Meeting rooms need a camera that one person can steer from the table or from another building, so that remote colleagues see whoever is speaking. We want a motorised pan-tilt-zoom conference camera. It stands on a desk, screws onto a tripod or wall bracket, or hangs upside down from a ceiling bracket. It must hold its aim while powered, and after a power cut it must find its stored views again without help. People will grab the head and twist it by hand, and that must not break it.

Installers connect it to equipment already in the room. It therefore needs an 8-pin mini-DIN, RJ45, HDMI type A, USB-C, 3.5 mm audio and 5.5 × 2.1 mm power socket, all reachable from behind.

We expect to sell 20,000 a year. The maker builds small electronic equipment and assembles it by hand at benches. It has no optical or motor production of its own.

| Need | Target or limit |
|---|---|
| Size, head level | at most 160 wide, 170 deep, 200 mm high |
| Mass | at most 1.7 kg |
| Pan | at least 150° each way |
| Tilt | at least 80° up and 25° down |
| Smallest commanded movement | 0.1° or less |
| Picture | 1080p, at least 65° wide, at least 10× optical zoom |
| Hand twist against either end of travel | 3 N m |
| Supply | 12 V DC, at most 15 W |
| Room temperature | up to 35 °C |
| Mount | 1/4-20 UNC to ISO 1222, for screws up to 5.5 mm long |

## Design

**Keeping a 7° picture still**

I start from the lens, because we can't make one. A bought 12× block, 3.5 to 42.3 mm, sees 72.5° at its wide end. Zoomed in, it sees 2·atan(tan 36.25° × 3.5/42.3) = 6.9°. Spread over 1920 pixels, that is 0.0036° a pixel, so any looseness in the axes shows on the screen.

A head on one arm would be narrower. But 0.02 mm of journal play over a 15 mm bearing span rocks it 0.08°, some 21 pixels. A preloaded pair would cure that, yet one leg would still carry the whole overhang. I hang the head between two arms, with tilt bearings 94 mm apart, where the same play gives about 3 pixels. The yoke is 129 mm across, well inside the width allowed.

The pan axis has only 15.7 mm between the middles of its bearings, so I preload them. A wave washer squeezed from 1.5 to 0.9 mm at 45 N/mm gives 27 N. The whole camera weighs 14 N, so the preload survives hanging from a ceiling.

For the drives I consider stepper motors coupled directly. A sixteenth of a 1.8° step is 0.11°, over the limit. Holding is worse. A 50 N mm motor rated at 0.4 A gives 50 × 0.32/0.4 × 0.71 = 28 N mm at the 0.32 A I allow it, and half that at the resting current. I estimate the head's unbalance at 17 N mm, so it would sink. Gears would multiply the torque, but 0.1 mm of backlash at a 25 mm radius is 0.23°, or over 60 pixels.

I choose toothed belts of 2 mm pitch, with 16-tooth pulleys. The pan wheel has 80 teeth and the tilt wheel 64, which gives steps of 0.023° and 0.028°. An 80-tooth tilt wheel would reach 164.5 mm above the table, through the arm's top at 163.8. Both wheels are acetal mouldings pressed onto knurled steel seats, so the joint has no play. One flat on each seat fixes where the home flag points.

**Where the tilt motor goes**

The motor is 35 mm square, and the head's rear corner swings 67.5 mm below the tilt axis. With the motor standing on the yoke's floor, everything above it rises 23 mm and the camera reaches 200 mm with no clearance left. I let the motor hang through the floor into a round opening in the base. Its underside turns 1.3 mm above the chassis deck, and its pulley passes 1 mm inside the opening's edge. That is tight, but it brings the height to 177 mm.

The pan motor stands in a rear corner, outside that circle. Below the deck lies the main board, with all six sockets in one row behind. The row is 97 mm long and fits the rear face of a base 142 mm wide with chamfered rear corners.

**Thirty wires through two axes**

The sensor's video runs in 30 micro-coaxial wires, 2.5 mm across together. The travel asked for ends short of a full turn, so I need no slip ring. The harness passes a 4.5 mm bore in one tilt pivot, runs down that arm and goes through a 9 mm bore in the pan spindle. Ties on both sides of each axis make it twist instead of pulling on its plugs. A hatch under the pan axis gives access to the plugs, and the tripod socket is the tray that shuts it.

**Stops for a strong hand**

Firmware ends the pan at ±170° and the tilt at −30° and +90°. Hard stops follow 2° later, so that a hand can't wind up the harness.

For pan, an M3 screw under the yoke frame meets a tooth on the chassis at 20.5 mm radius. There 3 N m becomes 146 N. With the load at the screw's tip, 3.1 mm below its nut, bending is 146 × 3.1/1.34 = 340 MPa, and a class 12.9 screw yields near 1080. The tooth's root sees under 50 MPa.

For tilt, the notched disc of the cable pivot meets a screw head 13.4 mm from the axis, with 224 N. At worst the screw sees 224 × 3/1.34 = 500 MPa. The cradle grips the pivot by friction: a nut at 6 N m clamps with about 3,750 N, and at 5 mm radius the pivot's shoulder alone holds 0.15 × 3,750 × 5 = 2.8 N m. The nut's face adds to that, and two flats stand behind both.

Upside down, the camera hangs over people on one screw, which a 3 N m twist against the pan stop can undo. A steel safety cord therefore goes to an M4 thread in the chassis, reached through the rear panel and placed so that the cord runs between the network and HDMI plugs. The box holds the cord, 1.5 mm thick and 200 mm long, with an eyelet, a clamp for its far end and an M4 × 8 screw; of all this, the model has only the thread and the panel's hole so far. The installer leaves it at most 5 mm of slack. If cord and deck together give 0.7 mm, catching the 14 N camera takes 2 × 14 × 5.7/0.7 = 228 N. That bends the screw with 228 × 1.9/3.04 = 143 MPa, and class 8.8 yields at 640. Beside the pan motor's opening, the strip of deck that leads to the anchor is 37 mm wide and 3 mm thick. Alone it would see 228 × 30/55 = 124 MPa, and it yields near 160.

**What each piece is made of**

At 20,000 a year, moulds and press tools are justified. The visible shells, covers, saddle, cap and bezel are PC-ABS mouldings, mostly with 2 mm walls. They need draft, and slides wherever a latch or cross slot bars the pull.

The chassis is die-cast A380 aluminium. It combines bearing tower, posts, pan stop and a pedestal that takes the processor's heat through a silicone pad. A boss at its rear edge is drilled and tapped for the safety cord. Both bearing seats are bored in one set-up, which keeps them in line. The tripod socket is cast too, then drilled and tapped.

The yoke frame is stamped from 2.5 mm aluminium 5052 and weighs about 100 g (15,400 mm² × 2.5 mm). Steel would add 200 g and leave almost none of the mass limit. The cradle and motor plate are 1.5 mm steel, and the bottom plate is 1.2 mm steel with the rear panel folded up from it. Bends take a radius of one thickness, and drawn collars lengthen most of the threads. The spindle, pivots and sleeves are turned from free-cutting steel.

Lens, motors, belts, bearings, sockets, home sensors and fasteners are bought. Pad, feet and gasket are die-cut.

**Putting it together by hand**

The pan drive goes into the chassis, and the chassis into the base shell. The board is screwed to the bottom plate. The pan motor is plugged in and the base closed.

The yoke is built separately on the bench: frame, tilt motor, yoke shell, pivots and sleeves. The empty cradle rests by small pegs on the sleeves while the pivots are pushed home. The video harness must be threaded now, because the lens would bar its plug. Then the belt is tensioned with 20 N by sliding the motor in its slots, and the lens goes in.

The yoke is lowered onto the spindle and takes three screws, unevenly spaced so that it fits one way. The harnesses are tied and plugged in through the hatch. Tripod socket, saddle, head shells, caps and arm covers close everything.

**Check against the brief**

- Size: met, 142 × 152 × 177 mm with the head level.
- Mass: estimated at 1.45 kg; to be weighed.
- Pan and tilt: met, ±170° and −30° to +90°.
- Smallest movement: met as commanded, 0.023° and 0.028°. How evenly the sub-steps fall under friction is to be tested.
- Picture: 72.5° and 12× met by the lens. The bezel's hood opens at 45° a side, and the picture's corner needs 40°. 1080p through the twisted harness is to be tested.
- Holding aim: 14 × 4 = 56 N mm against the estimated 17; to be tested.
- Finding stored views: each axis has a home sensor, and presets are counted from it; to be tested.
- Hand twist: the stop screws and tooth hold by calculation. The yoke frame's foot, the pivot's grip, the tilt screw's thread in aluminium and the plastic head shells are to be tested.
- Supply: 12 V met. I estimate 12 W with all motors on, which depends on the processor; to be tested.
- 35 °C: to be tested. There is no fan, only the chassis, the saddle's holes and the head's slots.
- Mount: the thread is met, 6.5 mm deep. Ceiling use is met by calculation, with the safety cord as a second hold besides the one screw; catching a fall is to be tested.
- Sockets: met, all six behind.
- Steering from the table or another building: not shown. The base has a window for a remote control, but the infrared receiver behind it isn't in the model yet and must go on the main board. Control through the network socket is to be tested.

I accept some weak spots. With the power off no brake holds the tilt, so the head may sink to its stop. The snap-on parts let go under a firm pull so that they can be serviced, and how firmly the saddle holds is to be tested. Only a foam gasket keeps dust from the sensor. To reach the main board, the yoke must come off first. The pin-outs of processor and image sensor must be checked against their data sheets before boards are ordered.

design.py (build123d, millimetres) builds the pieces and their assembly, and ends with product, the parts list, where each made piece names the folder of its shop programs. Its other words: bodies: what moves as one, the first standing still; joins: how the copies of a body hold; joints: a tree, each at 0 in the pose drawn; stops: copies that meet at the end of a range; couples: gears, screws, belts and cables; cables: drawn only; order: each copy with the way it comes from, and how far; show: about six seconds of the product at work; in_place: wound, tied or threaded where it sits; yearly: how many are made in a year; spec: the ratings, loads, sizes and flows of such a product; aside: pushed off its place meanwhile. Part 1 of 2:

FILE: design.py
"""Pan-tilt-zoom conference camera. The sockets face -y, the lens +y; sizes ending in _Z are heights above the table."""
import math
from functools import cache

from build123d import *


WALL, SKIN, DRAFT = 2, 1.5, 0.6  # moulded shells, moulded caps, least draft in degrees
SHEET, FRAME_T, BOARD_T = 1.5, 2.5, 1.6  # sheet is bent to a radius of one thickness
M3, M3_CLEAR, M25, M25_CLEAR, TAPPING_PILOT, CLINCH_HOLE = 3, 3.4, 2.5, 2.9, 2.4, 4.2
COLLAR_H = {M3: 1.3, M25: 1.1}  # drawn collars lengthen the threads in sheet
LATCH_W, LATCH_T, LATCH_NOSE, BARB, LATCH_RAMP, LATCH_PLAY, LATCH_WINDOW = 5, 1.6, 1.5, 0.5, 30, 0.2, (2.4, 6)
TIE_WEB, TIE_SLOT, BUNDLE = 3.4, (3.5, 2.5), 2.6  # a cable tie passes two slots and the web between them

# Base
BASE_Z, BASE_TOP_Z, BASE_HALF = 2, 51.4, 71
BASE_ROWS = [(BASE_Z, BASE_HALF, 64.5), (37.7, 69.3, 63.1), (38.6, 68.6, 63), (BASE_TOP_Z, 66.3, 62.5)]  # height, half width, half width of the rear face
BASE_DEPTH, FRONT_R, WELL_R, PAN_Y = 152, 27, 57.3, 10
OPENING_LOW, OPENING_HIGH, OPENING_Z, OPENING_BEVEL = 62.3, 60.4, 48.5, 0.7
PLATE_T, PANEL_Y, PANEL_LAP = 1.2, -73.9, 0.7
ANCHOR_X, ANCHOR_Z, ANCHOR_THREAD, ANCHOR_CLEAR = -13.5, 31, 4, 4.5  # M4 for the safety cord, which runs between the network and HDMI plugs
FOOT_D, FEET = 14, [(x * s, y) for x, y in ((42.5, -64), (32.5, 65)) for s in (1, -1)]
SHELL_BOSSES = [(x * s, y) for x, y in ((60, -14), (50, 52)) for s in (1, -1)]
POSTS = [(x * s, y) for x, y in ((55, -27), (24, 51)) for s in (1, -1)]
BOARD_SCREWS, EMBOSS_D, PILOT_D = [(-56, -56), (-8.5, -52), (56, -56)], 9, 5
HATCH, HATCH_R, HATCH_PLAY, HATCH_SCREWS = (64, 56), 6, 0.3, (26, 22)  # under the pan axis, where the yoke's harnesses are tied and plugged in
TRAY_Z, TRAY_T, TRAY_H, TRAY_BEAM_Y, TRAY_SINK = 1.7, 1.8, 5, -9.5, 2.9  # the tripod socket is a cast tray that shuts the hatch
TRIPOD_THREAD, TRIPOD_PITCH, TRIPOD_DEPTH, TRIPOD_PIN = 6.35, 1.27, 6.5, (14, 5, 3.5)  # ISO 1222: 1/4-20 UNC, and distance, hole and depth for the locating pin
TRIPOD_Y, TRIPOD_BOSS, TRIPOD_TOP_Z, TRIPOD_DRILL, TRIPOD_DRILL_DEPTH = -16, 11, 13.5, 5.1, 8.6  # blind, and inside the ring that the pan flag sweeps
WINDOW_W, WINDOW_H, WINDOW_Z, WINDOW_Y, WINDOW_LATCH_X, WINDOW_LATCH_L = 44, 12, 15, 73, 19, 8

# Main board and sockets: x, width, height of each mouth
BOARD_TOP_Z, BOARD_HALF, BOARD_REAR, BOARD_FRONT = 9, 61, -72.4, 62
BOARD_Z = BOARD_TOP_Z - BOARD_T
SERIAL, NETWORK, HDMI, USB, AUDIO, POWER = (-43, 13.8, 12.8), (-23.5, 16, 13), (0, 15, 5.7), (18.5, 8.9, 3.2), (31, 6.2, 6.6), (43, 9, 11)
PORT_PLAY, HDMI_SCREW_Z, HDMI_SCREW_HEAD, RESET_Z, RESET_D = 0.35, 19.9, 3.8, 16.4, 1.6
RESET_Y, RESET_BODY, RESET_STROKE, RESET_GAP = -61, (8.5, 4), 0.25, 0.7  # the gap lies between plunger and panel
CABLE_SLOT, BOARD_TIE_X, PLUG_X, PAN_PLUG_AT = (20, 12), 14.5, 26, (9, -52)  # where the harnesses pass, are tied and end
SERIAL_LEGS = [(-6.7, 5.5), (0, 4.7), (6.7, 5.5)]  # from the mouth
NETWORK_PEGS, NETWORK_LEGS, AUDIO_PEGS = [(-5.7, 10.9), (5.7, 10.9)], [(-7.75, 14), (7.75, 14)], [(0, 6), (0, 13)]
SOCKET_LEGS = [(SERIAL, 1.8, SERIAL_LEGS), (NETWORK, 3.25, NETWORK_PEGS), (NETWORK, 1.65, NETWORK_LEGS), (AUDIO, 1.7, AUDIO_PEGS)]
NETWORK_L, AUDIO_BODY = 21, (7, 1.5, 15)  # length; width, front and rear
POWER_LUGS = [(0, 7.7, 0), (0, 13.7, 0), (4.7, 10.7, 90)]  # slots of 3 x 1 and their turn
CHIP_AT, CHIP_W, CHIP_H, PAD_T, PAD_SQUEEZE = (26, -30), 14, 1.4, 2, 0.4

# Drives
PITCH, BELT_W, BELT_T, BELT_PITCH_LINE = 2, 4, 0.65, 0.25  # 2GT belt
PINION_TEETH, PAN_TEETH, TILT_TEETH, PAN_BELT, TILT_BELT = 16, 80, 64, 260, 268
MOTOR_W, MOTOR_L, MOTOR_HOLES, MOTOR_TAP, MOTOR_PILOT, PINION_START, TENSION = 35, 20, 26, 4, 22, 6.5, 1.6  # NEMA 14
WHEEL_FLANGE, WHEEL_FACE, WHEEL_WEB, HUB_L = 1, 5, 1.6, 5
SEAT_D, SEAT_FLAT, SEAT_GROOVE, KNURL_GRIP = 14, 6, 13.4, 0.08  # both wheels are pressed onto a knurled seat, so they have no backlash; its one flat sets the home flag
PAN_STOP, TILT_STOPS = 172, (-32, 92)
PAN_BEARING, TILT_BEARING = (15, 24, 5, 26, 1.1), (12, 18, 4, 19.5, 0.8)  # F6802, F6701: bore, outside, width, flange and its width
DECK_Z, DECK_TOP_Z, TOWER_Z, TOWER_R, POST_CORE_Z, PEDESTAL_W = 23.5, 26.5, 42, 14.5, 16, 18
BEARING_GRIP, JOURNAL_PLAY = 0.01, 0.02  # outer rings are pressed into M7 seats, inner rings slide on
SHIM, CLIP_T, CLIP_SLOT, CLIP_LAND = (15, 21, 0.5), 1, 1.1, 1.2
SPINDLE_BORE, SPINDLE_SHOULDER, SPINDLE_FLANGE, SPINDLE_FLANGE_T, SPIGOT_D, SPIGOT_H = 9, 17.8, 29, 3.5, 13, 2
SPINDLE_MOUTH, PIVOT_MOUTH = 0.8, 0.4  # chamfers of the cable bores
SPINDLE_SCREWS = [(11 * math.cos(math.radians(a)), 11 * math.sin(math.radians(a))) for a in (90, 215, 325)]  # uneven, so the frame fits one way
PAN_STOP_R, PAN_STOP_L, BUTTRESS_R, BUTTRESS_T, TOOTH_TOP_Z = 20.5, 8, 23, 5.5, 45.3
TILT_STOP_R, CAP_HEAD, STOP_DISC, STOP_DISC_T = 13.4, 5.5, 31, 3
PAN_FLAG_R, TILT_FLAG_R, SENSOR_TURN, TILT_HOME, PAN_MOTOR_X = 22.8, 24, -15, -6, -46.5
HANK_AT, HANK_H = (-10, -60), 5  # the pan motor's spare lead is tied to the deck, outside the circle that the tilt drive sweeps

# Yoke
YOKE_Z, ARM_TOP_Z, TILT_Z = 52.3, 163.8, 138
COVER_ROWS = [(61.3, YOKE_Z), (64.5, 58.5), (63.9, 111), (60.4, ARM_TOP_Z)]  # radius, height
ARM_X, ARM_LEAN, ARM_LOW, ARM_HIGH, ARM_CORNER, COVER_BEVEL = 40.4, 1, 33.9, 28.6, 10.5, 0.6
SKIRT_LOW, SKIRT_HIGH, SKIRT_Z, SEAT_Z = 59, 55.6, 60, 58
SADDLE_R, SADDLE_HALF, SADDLE_TOP_R, SADDLE_TOP_Z, SCOOP_Z, SCOOP_R, CROWN_R = 53.4, 40, 42, 69.5, 64.6, 135, 630
SADDLE_HOLE, SADDLE_PITCH, SADDLE_RIM_R = 2.2, 6, 50.6
FRAME_Z, FRAME_TOP_Z, LEG_X, LEG_LOW, LEG_HIGH = 48.5, 159, 45.5, 30, 25.4
YOKE_SCREWS, SADDLE_LATCH, COVER_LATCH_Y, COVER_LATCH_ZS = (14, 24), (15, 15.5), 22, (84, 152)
PLATE_SCREW_Y, PLATE_SCREW_Z, SENSOR_SCREW_R, SENSOR_PEG_R = 12.5, 70, 34.5, 28.5
GROMMET_D, LEAD_HOLE_Z, CABLE_HOLE_Z, FLOOR_TIES, LEG_TIE_Z = 9, 83, 62, (-27, 17.8), 100
PIVOT_THREAD, PIVOT_PITCH, PIVOT_TAIL, PIVOT_BORE, PIVOT_RUN_OUT = 8, 1, 6.5, 4.5, 1.2
PIVOT_FLATS, FLAT_PLAY = (3.5, -3.1), 0.04  # above and below the axis: unequal, so a pivot fits the cradle one way
SLEEVE_D, SLEEVE_BORE, SLEEVE_PLAY, DISC_GAP, ARM_HOLE = 14, 12.2, 0.15, 0.4, 20

# Head: rows are distance from the tilt axis, half width
HEAD_HALF, HEAD_SIDE_R, HEAD_CORNER_R = 39, 150, 24
HEAD_L = 58  # each half
REAR_ROWS = [(0, HEAD_HALF), (24, 38.5), (44, 37.1), (HEAD_L, 34.6)]
FRONT_ROWS = [(0, HEAD_HALF), (24, 38.5), (44, 37.6), (HEAD_L, 36.2)]
COLLAR_D, COLLAR_X, NECK_D, NECK_X, CAP_HALF = 23, 40.7, 18, 41.3, 29.2
FRONT_WALL, BEZEL_HALF, HOOD_R, LIP_T, LIP_H, CAP_LATCH, CAP_LATCH_L = 2.6, 33, 20, 1.35, 2, (27.8, 12), 8.5
VENT_W, VENT_PITCH = 1.5, 3.2
CAP_VENTS = [  # from, to above the middle, column by column from the centre outward
    [(8.8, 17.8), (19.5, 27.5)], [(9.8, 21), (22.2, 27.5)], [(8.3, 17.8), (19.5, 27.3)],
    [(0.8, 11), (12.6, 21), (22.2, 27)], [(-6.7, 6.7), (8.3, 17.8), (19.5, 26.8)], [(0.8, 9.4), (11, 17.2), (18.6, 26)],
    [(-6.1, 6.1), (7.7, 16.3), (17.8, 23.6)], [(0.8, 9.4), (11, 17.2), (18.6, 22.6)], [(-4.3, 4.3), (5.9, 12.1), (13.6, 17.5)]]
TOP_VENT_COLUMNS, TOP_VENTS = 7, ([(27, 49)], [(12, 28), (29.6, 50)])  # even and odd columns
CHEEK_X, CHEEK_H, CRADLE_FLOOR, EAR_Y, EAR_X, EAR_SCREW_X, CHEEK_TIE_Y = 31, 14, 44, 51, 20.8, 25.2, -19
REST_D, REST_H, REST_TURN, PRY_NOTCH = 2.5, 0.8, 60, (6, 1)  # the cradle's rest pegs and the bezel's notch
LENS_W, LENS_H, LENS_REAR, LENS_FRONT, BARREL_D, GLASS_D, LENS_SCREWS = 42, 45, -34, 54, 38, 30, (14, 14)
SENSOR_BOARD_W, SENSOR_SCREWS, SENSOR_GAP, GASKET_W, GASKET_HOLE, GASKET_T = 38, (16, 16), 1, 26, 19, 1.5


def tan(degrees):
    return math.tan(math.radians(degrees))


def four(x, y):
    return [(x, y), (-x, y), (-x, -y), (x, -y)]


def pitch_r(teeth):
    return teeth * PITCH / (2 * math.pi)


def centres(belt, teeth):
    """Distance between motor and wheel for a belt of that length."""
    free = belt - PITCH * (teeth + PINION_TEETH) / 2
    return (free + math.sqrt(free**2 - 8 * (pitch_r(teeth) - pitch_r(PINION_TEETH)) ** 2)) / 4


PAN_C, TILT_C = centres(PAN_BELT, PAN_TEETH), centres(TILT_BELT, TILT_TEETH)
PAN_BELT_ANGLE = -math.degrees(math.acos(PAN_MOTOR_X / PAN_C))
PAN_MOTOR_AT = (PAN_MOTOR_X, PAN_Y + PAN_C * math.sin(math.radians(PAN_BELT_ANGLE)))
PAN_MOTOR_SCREWS = [(PAN_MOTOR_AT[0] + s * MOTOR_HOLES / 2, PAN_MOTOR_AT[1] + s * MOTOR_HOLES / 2) for s in (1, -1)]
WHEEL_H = WHEEL_FLANGE + WHEEL_FACE
PAN_WHEEL_Z = DECK_TOP_Z - PINION_START + WHEEL_FLANGE
SEAT_L, WAVE_Z = HUB_L + CLIP_SLOT + CLIP_LAND, PAN_WHEEL_Z + SHIM[2]
SPINDLE_Z, WAVE_H = PAN_WHEEL_Z - SEAT_L, DECK_Z - PAN_BEARING[4] - WAVE_Z
HATCH_POSTS = [(x, PAN_Y + y) for x, y in four(*HATCH_SCREWS)]
REST_PEGS = [(s * (SLEEVE_D + REST_D) / 2 * math.sin(math.radians(REST_TURN)), (SLEEVE_D + REST_D) / 2 * math.cos(math.radians(REST_TURN))) for s in (1, -1)]
FLOOR_Z, LEG_OUT, TILT_MOTOR_X, TILT_MOTOR_Z = FRAME_Z + FRAME_T, LEG_X + FRAME_T, LEG_X - SHEET, TILT_Z - TILT_C
TILT_WHEEL_X, CHEEK_OUT = TILT_MOTOR_X + PINION_START - WHEEL_FLANGE, CHEEK_X + SHEET
JOURNAL_L = LEG_OUT + TILT_BEARING[4] - CHEEK_OUT
PIVOT_SEAT, SLEEVE_L = TILT_WHEEL_X - CHEEK_OUT, JOURNAL_L - TILT_BEARING[2] - SLEEVE_PLAY
MOTOR_ROOM_Z, HEAD_FLOOR, HOOD_LOW = TILT_MOTOR_Z + MOTOR_W / 2 + 1.5, HEAD_L - SKIN - WALL, LENS_FRONT + 0.2 - HEAD_L + SKIN

ADD, CUT, KEEP = Mode.ADD, Mode.SUBTRACT, Mode.INTERSECT
UP, DOWN = (Align.CENTER, Align.CENTER, Align.MIN), (Align.CENTER, Align.CENTER, Align.MAX)
MOUTH = (Align.CENTER, Align.MIN, Align.MIN)


# Shared features

def turned(points):
    """A solid of revolution about z through (radius, height) points."""
    with BuildPart() as part:
        with BuildSketch(Plane.XZ):
            Polygon(*points, align=None)
        revolve(axis=Axis.Z)
    return part.part


def ring(inner, outer, low, high):
    return turned([(inner / 2, low), (outer / 2, low), (outer / 2, high), (inner / 2, high)])


def flatted(d, flats):
    """A circle with a flat at each of those heights."""
    with BuildSketch() as shape:
        Circle(d / 2)
        with Locations(*[(0, y + math.copysign(d / 2, y)) for y in flats]):
            Rectangle(d, d, mode=CUT)
    return shape.sketch


def collar(d, t):
    """A drawn and tapped collar, standing on z = 0."""
    return ring(d, d + t, 0, COLLAR_H[d])


def tie_slots():
    """For a cable that runs along x."""
    with BuildSketch() as slots, GridLocations(0, TIE_WEB + TIE_SLOT[1], 1, 2):
        RectangleRounded(*TIE_SLOT, 0.8)
    return slots.sketch


def latch(length, neck, ramp=LATCH_RAMP, play=0):
    """A tab that hangs from z = length. Its barb faces +x and catches under an edge at the origin; a ramp, in degrees off square, draws it tight and lets go under a firm pull."""
    with BuildPart() as tab:
        grow = length * tan(DRAFT)
        with BuildSketch(Plane.XY.offset(length)), Locations((BARB - LATCH_T / 2, 0)):
            Rectangle(LATCH_T + 2 * grow, LATCH_W + 2 * grow)
        extrude(amount=-length - LATCH_NOSE, taper=DRAFT)
        with BuildSketch(Plane.XZ):
            root, tip = (-play - x * tan(ramp) for x in (-0.05, BARB + 0.05))
            Polygon((-0.05, neck), (-0.05, root), (BARB + 0.05, tip), (2, tip), (2, neck), align=None)
            Polygon((-0.1, -LATCH_NOSE), (2, -LATCH_NOSE), (2, -BARB - 0.1), (BARB, -BARB - 0.1), align=None)
        extrude(amount=LATCH_W, both=True, mode=CUT)
    return tab.part


def sides(x, y, z=0, turn=0):
    """Four places for latches that face outward along x."""
    return [Rot(0, 0, turn + a) * Pos(x, s * y, z) for a in (0, 180) for s in (1, -1)]


# Base

def base_plan(z, half, rear_half, inset=0):
    rear = -BASE_DEPTH / 2 + (z - BASE_Z) * tan(DRAFT) + min(inset, SKIN)
    x, corner = half - inset, rear_half - 0.6 * inset
    front = BASE_DEPTH / 2 - BASE_HALF + x
    with BuildSketch(Plane.XY.offset(z)) as plan:
        Polygon((corner, rear), (x, rear + x - corner), (x, front), (-x, front), (-x, rear + x - corner), (-corner, rear), align=None)
        fillet(plan.vertices().group_by(Axis.Y)[-1], FRONT_R - BASE_HALF + x)
    return plan.sketch


def panel_shape(grow):
    with BuildSketch() as shape:
        Polygon((OPENING_LOW + grow, BASE_Z), (OPENING_HIGH + grow, OPENING_Z + grow), (-OPENING_HIGH - grow, OPENING_Z + grow), (-OPENING_LOW - grow, BASE_Z), align=None)
    return shape.sketch


def rear_opening():
    rear = -BASE_DEPTH / 2 + (BASE_TOP_Z - BASE_Z) * tan(DRAFT)
    with BuildPart() as opening:
        loft([Plane.XZ.offset(-rear - y) * panel_shape(grow) for y, grow in ((-2, OPENING_BEVEL), (0, OPENING_BEVEL), (OPENING_BEVEL, 0), (2.5, 0))], ruled=True)
    return opening.part


def base_room():
    """What the base shell leaves free inside, round its bosses and ribs."""
    roof = BASE_TOP_Z - WALL
    with BuildPart() as room:
        loft([base_plan(*row, WALL) for row in (BASE_ROWS[0], BASE_ROWS[1], (roof, 66.6, 62.6))], ruled=True)
        for x, y in SHELL_BOSSES:
            with BuildSketch(Plane.XY.offset(roof)), Locations((x, y)):
                Circle(3.2)
                Rectangle(20, 1.6, align=(Align.MIN if x > 0 else Align.MAX, Align.CENTER))
            extrude(amount=DECK_TOP_Z - roof, taper=DRAFT, mode=CUT)
        with BuildSketch(Plane.XY.offset(roof)):  # ribs for the window's latches
            with Locations(*[(s * (WINDOW_LATCH_X + 0.65), WINDOW_Y - WINDOW_LATCH_L - 0.32) for s in (1, -1)]):
                Rectangle(2, 12, align=(Align.CENTER, Align.MIN))
        extrude(amount=BOARD_Z - roof, taper=DRAFT, mode=CUT)
        with Locations((0, PANEL_Y + PLATE_T + 0.1, roof)):  # rib behind the panel's top edge
            Box(50, 1.2, 2.5, align=(Align.CENTER, Align.MIN, Align.MAX), mode=CUT)
    return room.part


def window_seat():
    with BuildPart() as seat:
        with BuildSketch(Plane.XZ.offset(-WINDOW_Y)), Locations((0, WINDOW_Z)):
            RectangleRounded(WINDOW_W, WINDOW_H, 2)
        extrude(amount=-4)
    return seat.part


def make_base_shell():
    with BuildPart() as shell:
        top = BASE_ROWS[-1]
        loft([*(base_plan(*row) for row in BASE_ROWS[:-1]), base_plan(top[0] - 0.4, *top[1:]), base_plan(*top, 0.4)], ruled=True)
        for room in (base_room(), rear_opening(), window_seat()):
            add(room, mode=CUT)
        with Locations((0, PAN_Y, BASE_TOP_Z)):
            Cylinder(WELL_R, WALL, align=DOWN, mode=CUT)
        with BuildSketch(Plane.XY.offset(DECK_TOP_Z)), Locations(*SHELL_BOSSES):
            Circle(TAPPING_PILOT / 2 + 0.1)
        extrude(amount=BASE_TOP_Z - WALL - DECK_TOP_Z, taper=DRAFT, mode=CUT)
    return shell.part


def make_ir_window():
    with BuildPart() as window:
        with BuildSketch():
            RectangleRounded(WINDOW_W - 0.2, WINDOW_H - 0.2, 1.9)
        extrude(amount=WALL)
        with Locations(*[Rot(0, 0, a) * Pos(WINDOW_LATCH_X - 0.1, 0, -WINDOW_LATCH_L) for a in (0, 180)]):
            add(latch(WINDOW_LATCH_L, WINDOW_LATCH_L, ramp=0, play=LATCH_PLAY))
    return window.part


def hdmi_shape(grow):
    x, low, high = HDMI[1] / 2 + grow, -grow, HDMI[2] + grow
    with BuildSketch() as shape:
        Polygon((x - 2.2, low), (x, low + 1.9), (x, high), (-x, high), (-x, low + 1.9), (2.2 - x, low), align=None)
        fillet(shape.vertices(), max(0.7 + grow, 0.2))
    return shape.sketch


PLATE_BEND_Y, PLATE_BEND_Z = PANEL_Y + 2 * PLATE_T, BASE_Z + 2 * PLATE_T
PLATE_BEND_HALF, EMBOSS_H = OPENING_LOW + PANEL_LAP - 0.1, BOARD_Z - BASE_Z - PLATE_T


def plate_floor():
    x, corner = BASE_HALF - WALL - 0.3, PLATE_BEND_HALF
    front, rear = BASE_DEPTH / 2 - BASE_HALF + x, PLATE_BEND_Y
    half = [(corner, rear), (corner, rear + 1.5), (x, rear + 1.5 + x - corner), (x, front)]
    with BuildSketch() as floor:
        Polygon(*half, *[(-u, v) for u, v in half[::-1]], align=None)
        fillet(floor.vertices().group_by(Axis.Y)[-1], FRONT_R - BASE_HALF + x)
        fillet(floor.vertices().filter_by_position(Axis.Y, rear + 1, 0), 1)
        with Locations((0, PAN_Y)):
            RectangleRounded(*(side + 2 * HATCH_PLAY for side in HATCH), HATCH_R + HATCH_PLAY, mode=CUT)
        with Locations(FEET[-1]):  # the die's pilot hole lies under a foot
            Circle(PILOT_D / 2, mode=CUT)
    return floor.sketch

def plate_panel():
    """The rear panel, in x and height."""
    x, top = OPENING_HIGH + PANEL_LAP, OPENING_Z + PANEL_LAP
    with BuildSketch() as panel:
        Polygon((PLATE_BEND_HALF, PLATE_BEND_Z), (x, top), (-x, top), (-PLATE_BEND_HALF, PLATE_BEND_Z), align=None)
        fillet(panel.vertices().group_by(Axis.Y)[-1], 1)
        for (x, w, h), r in ((SERIAL, 0.3), (NETWORK, 0.3), (USB, 1.9), (POWER, 1)):
            with Locations((x, BOARD_TOP_Z + h / 2)):
                RectangleRounded(w + 2 * PORT_PLAY, h + 2 * PORT_PLAY, r, mode=CUT)
        with Locations((HDMI[0], BOARD_TOP_Z)):
            add(hdmi_shape(PORT_PLAY), mode=CUT)
        for x, z, d in ((AUDIO[0], BOARD_TOP_Z + AUDIO[2] / 2, AUDIO[1] + 2 * PORT_PLAY), (USB[0], RESET_Z, RESET_D), (ANCHOR_X, ANCHOR_Z, ANCHOR_CLEAR)):
            with Locations((x, z)):
                Circle(d / 2, mode=CUT)
    return panel.sketch

def make_bottom_plate():
    top, foot = EMBOSS_D / 2, EMBOSS_D / 2 + EMBOSS_H
    with BuildPart() as plate:
        extrude(Pos(0, 0, BASE_Z) * plate_floor(), PLATE_T, dir=(0, 0, 1))
        extrude(Plane.XZ.offset(-PANEL_Y) * plate_panel(), PLATE_T, dir=(0, 1, 0))
        with BuildSketch(Plane.XZ.offset(-PLATE_BEND_Y)), Locations((0, BASE_Z + PLATE_T / 2)):
            Rectangle(2 * PLATE_BEND_HALF, PLATE_T)
        revolve(axis=Axis((0, PLATE_BEND_Y, PLATE_BEND_Z), (-1, 0, 0)), revolution_arc=90)
        for z, mode in ((BASE_Z + PLATE_T, ADD), (BASE_Z, CUT)):  # embosses carry the board and sink the screw heads
            with Locations(*[(x, y, z) for x, y in POSTS + BOARD_SCREWS]):
                Cone(foot, top, EMBOSS_H, align=UP, mode=mode)
        for places, d in ((POSTS, M3_CLEAR), (BOARD_SCREWS, CLINCH_HOLE)):
            with Locations(*[(x, y, BOARD_Z) for x, y in places]):
                Hole(d / 2, PLATE_T + 1)
        with Locations(Pos(HDMI[0], PANEL_Y, HDMI_SCREW_Z) * Rot(90, 0, 0)):
            CounterSinkHole(1.1, HDMI_SCREW_HEAD / 2, PLATE_T + 1, 90)
    return plate.part


def make_tripod_socket():
    """Built round the pan axis. Four screws through the board lead the tripod's load into the chassis; the boss stands on a solid beam between the rear two."""
    rim_z, (pin_x, pin_d, pin_depth), screws = TRAY_Z + TRAY_H, TRIPOD_PIN, four(*HATCH_SCREWS)
    with BuildPart() as tray:
        with BuildSketch(Plane.XY.offset(TRAY_Z)):
            RectangleRounded(*HATCH, HATCH_R)
        extrude(amount=TRAY_H, taper=2.5)
        with BuildSketch(Plane.XY.offset(rim_z)) as room:  # for ties, plugs and spare harness
            with Locations((0, TRAY_BEAM_Y)):
                RectangleRounded(HATCH[0] - 2 * WALL, HATCH[1] / 2 - WALL - TRAY_BEAM_Y, HATCH_R - WALL, align=(Align.CENTER, Align.MIN))
            with Locations(*screws[:2]):
                Circle(5.2, mode=CUT)
            fillet(room.vertices().filter_by_position(Axis.Y, 0, HATCH[1]), 1.5)
        extrude(amount=TRAY_T - TRAY_H, taper=5.5, mode=CUT)
        with Locations((0, TRIPOD_Y, rim_z)):
            Cone(TRIPOD_BOSS / 2, TRIPOD_BOSS / 2 - 0.3, TRIPOD_TOP_Z - rim_z, align=UP)
        fillet(tray.edges().filter_by(lambda edge: not edge.bounding_box().size.Z > 0.1 and edge.is_interior), 0.8)
        with Locations(*[(x, y, rim_z) for x, y in screws]):
            Cone(4.2, 4, BOARD_Z - rim_z, align=UP)
        with Locations(*[(x, y, TRAY_Z) for x, y in screws]):
            Cone(3.3, 3, TRAY_SINK, align=UP, mode=CUT)
            Cone(M3_CLEAR / 2 + 0.55, M3_CLEAR / 2 - 0.05, BOARD_Z - TRAY_Z, align=UP, mode=CUT)
        with Locations((pin_x, TRIPOD_Y, TRAY_Z)):
            Cone(pin_d / 2 + 0.2, pin_d / 2 - 0.15, pin_depth, align=UP, mode=CUT)
        with Locations((0, TRIPOD_Y, TRAY_Z)):
            Cylinder(TRIPOD_THREAD / 2, TRIPOD_DEPTH, align=UP, mode=CUT)
            Cylinder(TRIPOD_DRILL / 2, TRIPOD_DRILL_DEPTH, align=UP, mode=CUT)
    return tray.part


def make_foot():
    with BuildPart() as foot:
        Cylinder(FOOT_D / 2, BASE_Z, align=UP)
    return foot.part


def soft_pad(width, t, hole=0):
    with BuildPart() as pad:
        with BuildSketch():
            RectangleRounded(width, width, 1.5)
            if hole:
                RectangleRounded(hole, hole, 1, mode=CUT)
        extrude(amount=t)
    return pad.part


def make_thermal_pad():
    return soft_pad(CHIP_W, PAD_T)


def main_board_shape():
    with BuildSketch() as shape:
        with Locations((0, (BOARD_REAR + BOARD_FRONT) / 2)):
            RectangleRounded(2 * BOARD_HALF, BOARD_FRONT - BOARD_REAR, 3)
        for places, d in ((POSTS + HATCH_POSTS + BOARD_SCREWS, 3.2), ([(0, PAN_Y + TRIPOD_Y)], TRIPOD_BOSS + 2)):
            with Locations(*places):
                Circle(d / 2, mode=CUT)
        with Locations((0, PAN_Y)):  # the harnesses pass straight from the spindle to the underside
            SlotOverall(*CABLE_SLOT, mode=CUT)
            with GridLocations(2 * BOARD_TIE_X, 0, 2, 1):
                add(tie_slots(), mode=CUT)
    return shape.sketch


def make_main_board():
    with BuildPart() as board:
        with BuildSketch():
            add(main_board_shape())
            for socket, d, legs in SOCKET_LEGS:
                with Locations((socket[0], PANEL_Y)), Locations(*legs):
                    Circle(d / 2, mode=CUT)
            for x, y, turn in POWER_LUGS:
                with Locations((POWER[0] + x, PANEL_Y + y)):
                    SlotOverall(3, 1, rotation=turn, mode=CUT)
        extrude(amount=BOARD_T)
    return board.part


def make_chassis():
    pedestal_z, tooth_z = BOARD_TOP_Z + CHIP_H + PAD_T - PAD_SQUEEZE, FLOOR_Z - PAN_STOP_L - 0.6
    with BuildPart() as chassis:
        with BuildSketch(Plane.XY.offset(DECK_Z)) as deck:
            Polygon((-65, -71.5), (-3, -71.5), (-3, -44), (65, -44), (65, -4), (56, 14), (56, 59), (-56, 59), (-56, 14), (-65, -4), align=None)
            fillet(deck.vertices(), 5)
        extrude(amount=DECK_TOP_Z - DECK_Z, taper=3)
        with BuildSketch(Plane.XY.offset(DECK_TOP_Z + 1)):  # lightening windows
            with Locations((41, 16), (-41, 16)):
                RectangleRounded(14, 44, 6)
            with Locations((0, 45)):
                RectangleRounded(28, 14, 6)
        extrude(amount=-5, taper=5, mode=CUT)
        for places, d in (([PAN_MOTOR_AT], MOTOR_PILOT + 0.6), (PAN_MOTOR_SCREWS, M3_CLEAR)):  # slots to tension the belt
            with BuildSketch(Plane.XY.offset(DECK_Z)), Locations(*places):
                SlotCenterToCenter(TENSION, d, rotation=PAN_BELT_ANGLE)
            extrude(amount=DECK_TOP_Z - DECK_Z, taper=-5, mode=CUT)
        with BuildSketch(Plane.XY.offset(DECK_Z)), Locations(HANK_AT):
            add(tie_slots())
        extrude(amount=DECK_TOP_Z - DECK_Z, taper=-5.5, mode=CUT)
        with Locations(*[(x, y, DECK_Z) for x, y in SHELL_BOSSES]):
            Cone(M3_CLEAR / 2 - 0.1, M3_CLEAR / 2 + 0.2, DECK_TOP_Z - DECK_Z, align=UP, mode=CUT)
        with Locations(*[(x, y, BOARD_TOP_Z) for x, y in POSTS + HATCH_POSTS]):
            Cone(3.3, 4.2, DECK_Z - BOARD_TOP_Z, align=UP)
            Cylinder(M3 / 2, POST_CORE_Z - BOARD_TOP_Z, align=UP, mode=CUT)
        with Locations(*[(x, y, POST_CORE_Z) for x, y in POSTS + HATCH_POSTS]):
            Cone(1.8, 2.4, DECK_TOP_Z - POST_CORE_Z, align=UP, mode=CUT)
        for z, end, width, mode in ((pedestal_z - 1, DECK_Z, PEDESTAL_W, ADD), (pedestal_z + 2.5, DECK_TOP_Z, PEDESTAL_W - 4.5, CUT), (pedestal_z, pedestal_z - 1, CHIP_W + 0.3, CUT)):
            with BuildSketch(Plane.XY.offset(z)), Locations(CHIP_AT):  # a hollow pedestal holds the pad and takes the processor's heat
                RectangleRounded(width, width, 1.6)
            extrude(amount=end - z, taper=-4, mode=mode)
        with Locations((0, PAN_Y, DECK_TOP_Z)):
            Cone(TOWER_R + 0.5, TOWER_R, TOWER_Z - DECK_TOP_Z, align=UP)
        for turn, t, top in ((90, BUTTRESS_T, tooth_z), *((a, 3, TOWER_Z - 8) for a in (0, 180, 270))):  # a buttress and three ribs
            with BuildSketch(Plane(Pos(0, PAN_Y, DECK_TOP_Z) * Rot(0, 0, turn))), Locations((BUTTRESS_R, 0)):
                Rectangle(BUTTRESS_R - TOWER_R + (0.9 if turn == 90 else 2), t, align=(Align.MAX, Align.CENTER))
            extrude(amount=top - DECK_TOP_Z, taper=1.5)
        with BuildSketch(Plane.XY.offset(tooth_z)), Locations((0, PAN_Y + BUTTRESS_R - 0.5)):  # the tooth that stops the pan
            Rectangle(2 * (PAN_STOP_R * math.sin(math.radians(180 - PAN_STOP)) - M3 / 2 + tan(1.5)), BUTTRESS_R - SPINDLE_FLANGE / 2 - 1.3, align=(Align.CENTER, Align.MAX))
        extrude(amount=TOOTH_TOP_Z - tooth_z, taper=1.5)
        fillet(chassis.edges().filter_by_position(Axis.Z, DECK_Z, DECK_TOP_Z).filter_by(lambda edge: not edge.bounding_box().size.Z > 0.1 and edge.is_interior), 0.8)
        with Locations((0, PAN_Y, TOWER_Z)):
            Hole((PAN_BEARING[1] - BEARING_GRIP) / 2, TOWER_Z - DECK_Z)
        with BuildSketch(Plane.XY.offset(DECK_Z)), Locations((ANCHOR_X, PANEL_Y + PLATE_T + 0.1)):  # the safety cord's boss, close behind the panel
            Rectangle(9, 7, align=(Align.CENTER, Align.MIN))
        extrude(amount=ANCHOR_Z + 4.5 - DECK_Z, taper=1)
        with Locations(Pos(ANCHOR_X, PANEL_Y, ANCHOR_Z) * Rot(90, 0, 0)):
            Cylinder(ANCHOR_THREAD / 2, 10, align=DOWN, mode=CUT)
    return chassis.part


# Drives

def flats(heights, low, high):
    """What is milled off a shaft to leave a flat at each of those y."""
    with BuildPart() as waste:
        with BuildSketch(Plane.XY.offset(low)), Locations(*[(0, y + math.copysign(2, y)) for y in heights]):
            Rectangle(SEAT_D, 4)
        extrude(amount=high - low)
    return waste.part


def seat_profile():
    """Radius and length from the shaft's end: chamfer and circlip groove."""
    r, groove = SEAT_D / 2, SEAT_GROOVE / 2
    return [(r - 0.3, 0), (r, 0.3), (r, CLIP_LAND), (groove, CLIP_LAND), (groove, CLIP_LAND + CLIP_SLOT), (r, CLIP_LAND + CLIP_SLOT)]


def spindle_profile():
    """Radius and height of the outside, from the lower end up."""
    r, shoulder, top = (PAN_BEARING[0] - JOURNAL_PLAY) / 2, TOWER_Z + PAN_BEARING[4] - SPINDLE_Z, FRAME_Z - SPINDLE_Z
    return [*seat_profile(), (SEAT_D / 2, SEAT_L), (r, SEAT_L), (r, shoulder),
            (SPINDLE_SHOULDER / 2, shoulder), (SPINDLE_SHOULDER / 2, top - SPINDLE_FLANGE_T), (SPINDLE_FLANGE / 2, top - SPINDLE_FLANGE_T),
            (SPINDLE_FLANGE / 2, top), (SPIGOT_D / 2, top), (SPIGOT_D / 2, top + SPIGOT_H)]


def bored(profile, bore, mouth):
    """A turned piece with a cable bore that is chamfered at both ends."""
    low, high, r = profile[0][1], profile[-1][1], bore / 2
    return turned([*profile, (r + mouth, high), (r, high - mouth), (r, low + mouth), (r + mouth, low)])


def make_pan_spindle():
    with BuildPart() as spindle:
        add(bored(spindle_profile(), SPINDLE_BORE, SPINDLE_MOUTH))
        add(flats([-SEAT_FLAT], 0, SEAT_L), mode=CUT)
        with Locations(*[(x, y, FRAME_Z - SPINDLE_Z) for x, y in SPINDLE_SCREWS]):
            Hole(M3 / 2, SPINDLE_FLANGE_T)
    return spindle.part


def pivot_profile(driven):
    """Radius and length from the shoulder that bears on the cradle, outward."""
    thread, journal, disc, start = PIVOT_THREAD / 2, (TILT_BEARING[0] - JOURNAL_PLAY) / 2, STOP_DISC / 2, JOURNAL_L + DISC_GAP
    seat = [(r, PIVOT_SEAT + SEAT_L - z) for r, z in seat_profile()[::-1]]
    stop = [(SEAT_D / 2, start), (disc, start), (disc, start + STOP_DISC_T - 0.3), (disc - 0.3, start + STOP_DISC_T)]
    return [(thread - 0.5, -PIVOT_TAIL), (thread, 0.5 - PIVOT_TAIL), (thread, 0), (journal - 0.2, 0), (journal, 0.2), (journal, JOURNAL_L),
            (SEAT_D / 2, JOURNAL_L), *(seat if driven else stop)]


def make_drive_pivot():
    profile = pivot_profile(True)
    with BuildPart() as pivot:
        add(turned([(0, -PIVOT_TAIL), *profile, (0, profile[-1][1])]))
        add(flats(PIVOT_FLATS, -PIVOT_TAIL, 0), mode=CUT)
        add(flats([SEAT_FLAT], PIVOT_SEAT, profile[-1][1]), mode=CUT)
    return pivot.part


def stop_track():
    """Start and sweep of the notch in the cable pivot's disc. It is 1 wider than the stop screw's head, and its ends are the tilt stops."""
    short = math.degrees(0.5 / TILT_STOP_R)
    return TILT_STOPS[0] - 90 + short, TILT_STOPS[1] - TILT_STOPS[0] - 2 * short


def make_cable_pivot():
    with BuildPart() as pivot:
        add(bored(pivot_profile(False), PIVOT_BORE, PIVOT_MOUTH))
        add(flats(PIVOT_FLATS, -PIVOT_TAIL, 0), mode=CUT)
        with BuildSketch(Plane.XY.offset(JOURNAL_L)):
            with BuildLine(mode=Mode.PRIVATE) as track:
                CenterArc((0, 0), TILT_STOP_R, *stop_track())
            SlotArc(track.edge(), CAP_HEAD + 1)
        extrude(amount=DISC_GAP + STOP_DISC_T, mode=CUT)
    return pivot.part


def make_pivot_sleeve():
    """Lies between cradle and bearing, so that both legs share a push from the side."""
    return ring(SLEEVE_BORE, SLEEVE_D, 0, SLEEVE_L)


def toothed(teeth):
    r = pitch_r(teeth) - BELT_PITCH_LINE
    with BuildSketch() as rim:  # 2GT grooves
        Circle(r)
        with PolarLocations(r + 0.25, teeth):
            SlotOverall(2, 1.15, mode=CUT)
    return rim.sketch


def wheel(teeth):
    """A belt wheel with its flange on z = 0, a cored web and six spokes."""
    r = pitch_r(teeth)
    with BuildPart() as part:
        Cylinder(r + 1, WHEEL_FLANGE, align=UP)
        extrude(toothed(teeth), WHEEL_H)
        with BuildSketch(Plane.XY.offset(WHEEL_H)):
            Circle(r - 2.6)
            Circle(SEAT_D / 2 + 1.8, mode=CUT)
            for turn in (0, 60, 120):
                Rectangle(2 * r, 1.1, rotation=turn, mode=CUT)
        extrude(amount=WHEEL_WEB - WHEEL_H, taper=1, mode=CUT)
        with Locations((0, 0, HUB_L)):  # room for the circlip
            Cone(SEAT_D, SEAT_D + 1, WHEEL_H - HUB_L, align=UP, mode=CUT)
        extrude(flatted(SEAT_D - KNURL_GRIP, [SEAT_FLAT - KNURL_GRIP / 2]), WHEEL_H, mode=CUT)
    return part.part


def make_pan_wheel():
    flag_end = PAN_WHEEL_Z - BOARD_TOP_Z - 2.2
    with BuildPart() as part:
        add(wheel(PAN_TEETH))
        with BuildSketch(Plane.XZ):  # half-round flag for the home sensor
            Polygon((PAN_FLAG_R - 0.6, WHEEL_WEB), (PAN_FLAG_R + 0.7, WHEEL_WEB), (PAN_FLAG_R + 0.5, flag_end), (PAN_FLAG_R - 0.45, flag_end), align=None)
        revolve(axis=Axis.Z, revolution_arc=180)
    return part.part


def make_tilt_wheel():
    with BuildPart() as part:
        add(wheel(TILT_TEETH))
        with BuildSketch(Plane.XZ.rotated((0, 0, SENSOR_TURN - 90 - TILT_HOME))), Locations((pitch_r(TILT_TEETH), 0)):
            Rectangle(TILT_FLAG_R + 1.4 - pitch_r(TILT_TEETH), WHEEL_FLANGE, align=Align.MIN)
        revolve(axis=Axis.Z, revolution_arc=TILT_HOME - TILT_STOPS[0] + 3)  # the flag blocks the beam everywhere below home
    return part.part


# Yoke

@cache
def yoke_body(inset):
    """The round body that the arm covers are cut from."""
    rows = [(r - inset, z) for r, z in COVER_ROWS]
    with BuildPart() as body:
        with BuildSketch(Plane.XZ):
            with BuildLine():
                Polyline(rows[3], (0, ARM_TOP_Z), (0, YOKE_Z), rows[0], rows[1])
                ThreePointArc(*rows[1:])
            make_face()
        revolve(axis=Axis.Z)
    return body.part.rotate(Axis.Z, 90)


def arm_outline(inset):
    """An arm seen from the side, in y and height."""
    with BuildSketch() as outline:
        half = [(ARM_LOW - inset, YOKE_Z - inset), (ARM_HIGH - inset, ARM_TOP_Z - inset)]
        Polygon(*half, *[(-y, z) for y, z in half[::-1]], align=None)
        fillet(outline.vertices().group_by(Axis.Y)[-1], ARM_CORNER - inset)
    return outline.sketch


def arm_block(inset, draft=0):
    """All that lies outward of the right arm's leaning inner face."""
    reach = COVER_ROWS[1][0] + 1
    with BuildPart() as block:
        extrude(Plane.YZ.offset(reach) * arm_outline(inset), reach - ARM_X + 1, dir=(-1, 0, 0), taper=draft)
        split(bisect_by=Plane((ARM_X + inset, 0, SKIRT_Z), z_dir=(1, 0, -tan(ARM_LEAN))))
    return block.part


def arm_room():
    return arm_block(WALL - 0.2, DRAFT)


def motor_room():
    """Room for the tilt motor and the harness, under the saddle; a key reaches the spindle screws through it."""
    with BuildPart() as room:
        with BuildSketch(Plane.XY.offset(YOKE_Z)):
            Rectangle(2 * LEG_X, MOTOR_W + 3)
        extrude(amount=MOTOR_ROOM_Z - YOKE_Z, taper=1)
    return room.part

def make_yoke_shell():
    under = SEAT_Z - WALL
    with BuildPart() as shell:
        add(arm_block(0))
        mirror(about=Plane.YZ)
        add(yoke_body(WALL), mode=KEEP)
        add(turned([(0, YOKE_Z), (SKIRT_LOW, YOKE_Z), (SKIRT_LOW, YOKE_Z + 0.8), (SKIRT_HIGH, SKIRT_Z), (SADDLE_R + 0.3, SKIRT_Z), (SADDLE_R + 0.2, SEAT_Z), (0, SEAT_Z)]))
        add(turned([(0, YOKE_Z), (SKIRT_LOW - WALL, YOKE_Z), (SKIRT_HIGH - 1, under), (0, under)]), mode=CUT)
        with PolarLocations(0, 2):
            add(arm_room(), mode=CUT)
        add(motor_room(), mode=CUT)
        with Locations(*[(x, y, FLOOR_Z) for x, y in four(*YOKE_SCREWS)]):
            Cone(4.4, 4.6, under - FLOOR_Z, align=UP)
            Cylinder(M3_CLEAR / 2, WALL, align=UP, mode=CUT)
        with Locations(*[(x, y, FLOOR_Z + WALL) for x, y in four(*YOKE_SCREWS)]):
            Cone(3, 3.15, SEAT_Z - FLOOR_Z - WALL, align=UP, mode=CUT)
        with Locations((0, 0, TILT_Z)):
            Cylinder(ARM_HOLE / 2, 2 * LEG_X, rotation=(0, 90, 0), mode=CUT)
    return shell.part


def make_arm_cover():
    with BuildPart() as cover:
        add(arm_block(0))
        add(yoke_body(0), mode=KEEP)
        outside = cover.faces().filter_by(lambda face: face.geom_type != GeomType.PLANE and face.bounding_box().size.Y > ARM_LOW).edges()
        chamfer([edge for edge in outside if edge.bounding_box().size.Z > 0.1], COVER_BEVEL)
        add(yoke_body(WALL), mode=CUT)
        for z in COVER_LATCH_ZS:
            for s in (1, -1):
                with Locations(Plane((LEG_X, s * COVER_LATCH_Y, z), x_dir=(0, s, 0), z_dir=(1, 0, 0))):
                    add(latch(16, FRAME_T + LATCH_PLAY))
        add(yoke_body(0), mode=KEEP)
    return cover.part

@cache
def saddle_body(inset):
    """A dome, scooped across and crowned from front to rear."""
    lean, top = 1.4 * inset, SADDLE_TOP_Z - inset
    with BuildPart() as body:
        with BuildSketch(Plane.XZ) as profile:
            Polygon((0, SEAT_Z), (SADDLE_R - lean, SEAT_Z), (SADDLE_R - lean, SEAT_Z + 1.2), (SADDLE_TOP_R - 0.4 * inset, top), (0, top), align=None)
            fillet(profile.vertices().group_by(Axis.Y)[-1].sort_by(Axis.X)[-1], 8 - inset)
        revolve(axis=Axis.Z)
        with BuildSketch(Plane(Pos(0, 0, SCOOP_Z - CROWN_R) * Rot(98, 0, 0))), Locations((0, CROWN_R + SCOOP_R)):
            Circle(SCOOP_R + inset)
        revolve(axis=Axis((0, 0, SCOOP_Z - CROWN_R), (-1, 0, 0)), revolution_arc=16, mode=CUT)
    return body.part


def saddle_holes():
    columns = [SADDLE_PITCH * (k + 0.5) for k in range(6)]
    field = [(x, y) for x in columns for y in range(0, 48, SADDLE_PITCH) if math.hypot(x, y) < SADDLE_RIM_R - 8]
    rows = [(x, math.sqrt(r * r - x * x)) for r, xs in ((SADDLE_R, columns), (SADDLE_RIM_R, columns), (SADDLE_RIM_R - 4.6, columns[:3] + [24, 30, 37])) for x in xs]
    return sorted({p for x, y in field + rows for p in four(x, y)})


def make_saddle():
    with BuildPart() as saddle:
        add(saddle_body(0))
        add(saddle_body(WALL), mode=CUT)
        with BuildSketch(Plane.XY.offset(SEAT_Z)):
            Rectangle(2 * SADDLE_HALF, 3 * SADDLE_R)
        extrude(amount=SADDLE_TOP_Z - SEAT_Z + 1, taper=DRAFT, mode=KEEP)
        with Locations(*sides(SADDLE_LATCH[1], SADDLE_LATCH[0], FRAME_Z, 90)):
            add(latch(SCOOP_Z - 0.6 - FRAME_Z, FRAME_T + LATCH_PLAY))
        with Locations(*[(x, y, SEAT_Z) for x, y in saddle_holes()]):
            Cylinder(SADDLE_HOLE / 2, SADDLE_TOP_Z - SEAT_Z + 1, align=UP, mode=CUT)
    return saddle.part


def leg_outline():
    """A leg of the frame, in y and height."""
    half = [(LEG_LOW, FRAME_Z), (LEG_LOW, SKIRT_Z), (LEG_HIGH, FRAME_TOP_Z)]
    with BuildSketch() as outline:
        Polygon(*half, *[(-y, z) for y, z in half[::-1]], align=None)
        fillet(outline.vertices().group_by(Axis.Y)[-1], 5)
    return outline.sketch


def below_axis(r, turn=SENSOR_TURN):
    """A place on a leg, in y and height."""
    return r * math.sin(math.radians(turn)), TILT_Z - r * math.cos(math.radians(turn))


def leg_holes(driven, seat=TILT_BEARING[1] - BEARING_GRIP):
    with BuildSketch() as holes:
        with Locations((0, TILT_Z)):
            Circle(seat / 2)
        with Locations(*[(s * (COVER_LATCH_Y - LATCH_WINDOW[0] / 2), z) for s in (1, -1) for z in COVER_LATCH_ZS]):
            RectangleRounded(*LATCH_WINDOW, 0.4)
        if driven:
            with Locations((0, FRAME_Z)):
                RectangleRounded(MOTOR_W + 1.4, 2 * (MOTOR_ROOM_Z - FRAME_Z), 2)
            with Locations((PLATE_SCREW_Y, PLATE_SCREW_Z), (-PLATE_SCREW_Y, PLATE_SCREW_Z)):
                SlotCenterToCenter(TENSION, M25_CLEAR, rotation=90)
            for place, d in ((below_axis(SENSOR_PEG_R), 2.2), ((0, LEAD_HOLE_Z), GROMMET_D)):
                with Locations(place):
                    Circle(d / 2)
        else:
            with Locations((0, CABLE_HOLE_Z)):
                Circle(GROMMET_D / 2)
            with Locations((0, LEG_TIE_Z)):
                add(tie_slots(), rotation=90)
    return holes.sketch


def floor_holes():
    with BuildSketch() as holes:
        for places, d in (([(0, 0)], SPIGOT_D + 0.2), (SPINDLE_SCREWS, M3_CLEAR), ([(0, -PAN_STOP_R)], M3 + 0.2)):
            with Locations(*places):
                Circle(d / 2)
        with Locations(*four(SADDLE_LATCH[0], SADDLE_LATCH[1] - LATCH_WINDOW[0] / 2)):
            RectangleRounded(*LATCH_WINDOW[::-1], 0.4)
        with Locations((TILT_MOTOR_X - MOTOR_L - 1, 0)):
            RectangleRounded(MOTOR_L + 8, MOTOR_W + 1.4, 2, align=(Align.MIN, Align.CENTER))
        with Locations(*[(x, 0) for x in FLOOR_TIES]):
            add(tie_slots())
    return holes.sketch


def channel(half, height, t=SHEET):
    """The section of a closed sheet channel with round corners, standing on y = 0."""
    with BuildSketch() as section, Locations((0, height / 2)):
        RectangleRounded(2 * half, height, 2 * t)
        RectangleRounded(2 * (half - t), height - 2 * t, t, mode=CUT)
    return section.sketch


SENSOR_TAP, STOP_TAP = below_axis(SENSOR_SCREW_R), below_axis(TILT_STOP_R, 0)


def make_yoke_frame():
    with BuildPart() as frame:
        extrude(Pos(0, 0, FRAME_Z) * (Plane.XZ * channel(LEG_OUT, FRAME_TOP_Z, FRAME_T)), LEG_LOW + 1, both=True)
        extrude(Plane.YZ * leg_outline(), LEG_OUT + 1, both=True, mode=KEEP)
        extrude(Pos(0, 0, FRAME_Z) * floor_holes(), 2 * FRAME_T, dir=(0, 0, 1), mode=CUT)
        for s in (1, -1):
            extrude(Plane.YZ.offset(s * (LEG_X - FRAME_T)) * leg_holes(s > 0), 3 * FRAME_T, dir=(s, 0, 0), mode=CUT)
        with Locations(*[Pos(x, y, FRAME_Z) * Rot(180, 0, 0) for x, y in four(*YOKE_SCREWS)], Pos(LEG_X, *SENSOR_TAP) * Rot(0, -90, 0), Pos(-LEG_X, *STOP_TAP) * Rot(0, 90, 0)):
            Cylinder(M3 / 2, 2 * FRAME_T, mode=CUT)
            add(collar(M3, FRAME_T))
    return frame.part


MOTOR_PLATE_TAPS = [(s * PLATE_SCREW_Y, PLATE_SCREW_Z - TILT_MOTOR_Z) for s in (1, -1)]


def motor_plate_shape():
    with BuildSketch() as shape:
        with Locations((0, -MOTOR_W / 2)):
            RectangleRounded(MOTOR_W, MOTOR_W / 2 + MOTOR_PLATE_TAPS[0][1] + 5.5, 3, align=(Align.CENTER, Align.MIN))
        Circle(MOTOR_PILOT / 2 + 0.1, mode=CUT)
        with GridLocations(MOTOR_HOLES, MOTOR_HOLES, 2, 2):
            Circle(M3_CLEAR / 2, mode=CUT)
    return shape.sketch


def make_motor_plate():
    with BuildPart() as plate:
        extrude(motor_plate_shape(), SHEET)
        with Locations(*[Pos(x, y) * Rot(180, 0, 0) for x, y in MOTOR_PLATE_TAPS]):
            Cylinder(M25 / 2, 2 * SHEET, mode=CUT)
            add(collar(M25, SHEET))
    return plate.part


# Head: each shell is open at z = 0, where the tilt axis runs along x

@cache
def squircle(half):
    """The head's section: four shallow arcs with round corners, all concentric with those of the widest one."""
    less, centre = HEAD_HALF - half, HEAD_SIDE_R - HEAD_HALF
    corners = four(*[(math.sqrt(2 * (HEAD_SIDE_R - less) ** 2 - centre**2) - centre) / 2] * 2)
    with BuildSketch() as shape:
        with BuildLine():
            for k, middle in enumerate(((0, half), (-half, 0), (0, -half), (half, 0))):
                ThreePointArc(corners[k], middle, corners[(k + 1) % 4])
        make_face()
        fillet(shape.vertices(), HEAD_CORNER_R - less)
    return shape.sketch


def head_body(rows, inset):
    with BuildPart() as body:
        loft([Pos(0, 0, z) * squircle(half - inset) for z, half in rows])
        if inset:
            split(bisect_by=Plane.XY.offset(HEAD_L - SKIN - min(inset, WALL)), keep=Keep.BOTTOM)
    return body.part


def head_room(rows, wall):
    """What a shell leaves free inside, round its screw bosses and the ribs that the cap's latches catch on."""
    with BuildPart() as room:
        add(head_body(rows, wall))
        with Locations((EAR_SCREW_X, 0, EAR_Y), (-EAR_SCREW_X, 0, EAR_Y)):
            Cone(4.4, 4.6, HEAD_L - EAR_Y, align=UP, mode=CUT)
        with BuildSketch(Plane.XY.offset(HEAD_FLOOR)), Locations(*sides(*CAP_LATCH)):
            Rectangle(12, 1.5, align=(Align.MIN, Align.CENTER))
        extrude(amount=WALL - CAP_LATCH_L, taper=DRAFT, mode=CUT)
    return room.part


def head_half(rows, wall, cap_half):
    inside, bore = HEAD_HALF - WALL - 1, SLEEVE_D / 2 + 0.2
    with BuildPart() as shell:
        add(head_body(rows, 0))
        with Locations(Rot(0, 90, 0), Rot(0, -90, 0)):
            add(turned([(0, inside), (COLLAR_D / 2, inside), (COLLAR_D / 2, COLLAR_X), (NECK_D / 2, COLLAR_X + 0.1), (NECK_D / 2, NECK_X), (0, NECK_X + 0.15)]))
        split(bisect_by=Plane.XY)
        add(head_room(rows, wall), mode=CUT)
        with Locations(Rot(0, 90, 0), Rot(0, -90, 0)):
            add(turned([(0, inside), (COLLAR_D / 2 - WALL, inside), (COLLAR_D / 2 - WALL, COLLAR_X - WALL), (bore, COLLAR_X - WALL + 0.1), (bore, LEG_X), (0, LEG_X)]), mode=CUT)
        extrude(Pos(0, 0, HEAD_L) * squircle(cap_half), SKIN, dir=(0, 0, -1), mode=CUT)
        with Locations((EAR_SCREW_X, 0, HEAD_L), (-EAR_SCREW_X, 0, HEAD_L)):
            CounterBoreHole(M25_CLEAR / 2, 3.1, HEAD_L - EAR_Y - WALL, HEAD_L - EAR_Y)
        with Locations(*sides(*CAP_LATCH, HEAD_FLOOR)):
            Box(*LATCH_WINDOW, WALL, align=(Align.MAX, Align.CENTER, Align.MIN), mode=CUT)
    return shell.part


def lip(play):
    with BuildSketch() as band:
        add(squircle(HEAD_HALF - FRONT_WALL + LIP_T + play))
        add(squircle(HEAD_HALF - FRONT_WALL - 20 * play), mode=CUT)
        Rectangle(3 * HEAD_HALF, COLLAR_D + 1 - 4 * play, mode=CUT)
    return band.sketch


def top_vents():
    """Slots that cross the rear shell above and below, with draft for their slides."""
    with BuildPart() as slots:
        with BuildSketch(Plane.XZ.offset(HEAD_HALF)):
            for k in range(-TOP_VENT_COLUMNS, TOP_VENT_COLUMNS + 1):
                for start, end in TOP_VENTS[k % 2]:
                    with Locations((k * VENT_PITCH, (start + end) / 2)):
                        SlotOverall(end - start, VENT_W, rotation=90)
        extrude(amount=-9, taper=1)
        mirror(about=Plane.XZ)
    return slots.part


def make_rear_shell():
    with BuildPart() as shell:
        add(head_half(REAR_ROWS, WALL, CAP_HALF))
        extrude(lip(0.05), LIP_H + 0.1, dir=(0, 0, 1), mode=CUT)
        with BuildSketch(Plane.XY.offset(HEAD_FLOOR)):  # air passes here to the cap
            RectangleRounded(22, 44, 4)
        extrude(amount=WALL, mode=CUT)
        add(top_vents(), mode=CUT)
    return shell.part


def make_front_shell():
    with BuildPart() as shell:
        add(head_half(FRONT_ROWS, FRONT_WALL, BEZEL_HALF))
        extrude(lip(0), LIP_H, dir=(0, 0, -1))
        with Locations((0, 0, HEAD_FLOOR)):
            Cylinder(HOOD_R + 0.4, WALL, align=UP, mode=CUT)
    return shell.part


def cap(half):
    with BuildPart() as part:
        extrude(squircle(half - 0.1), SKIN, dir=(0, 0, 1))
        with Locations(*sides(*CAP_LATCH, -CAP_LATCH_L)):
            add(latch(CAP_LATCH_L, CAP_LATCH_L))
    return part.part


def make_rear_cap():
    slots = {(x, y, end - start) for k, column in enumerate(CAP_VENTS) for start, end in column for x, y in four(k * VENT_PITCH, (start + end) / 2)}
    with BuildPart() as part:
        add(cap(CAP_HALF))
        with BuildSketch():
            for x, y, length in sorted(slots):
                with Locations((x, y)):
                    SlotOverall(length, VENT_W, rotation=90)
        extrude(amount=SKIN, mode=CUT)
    return part.part
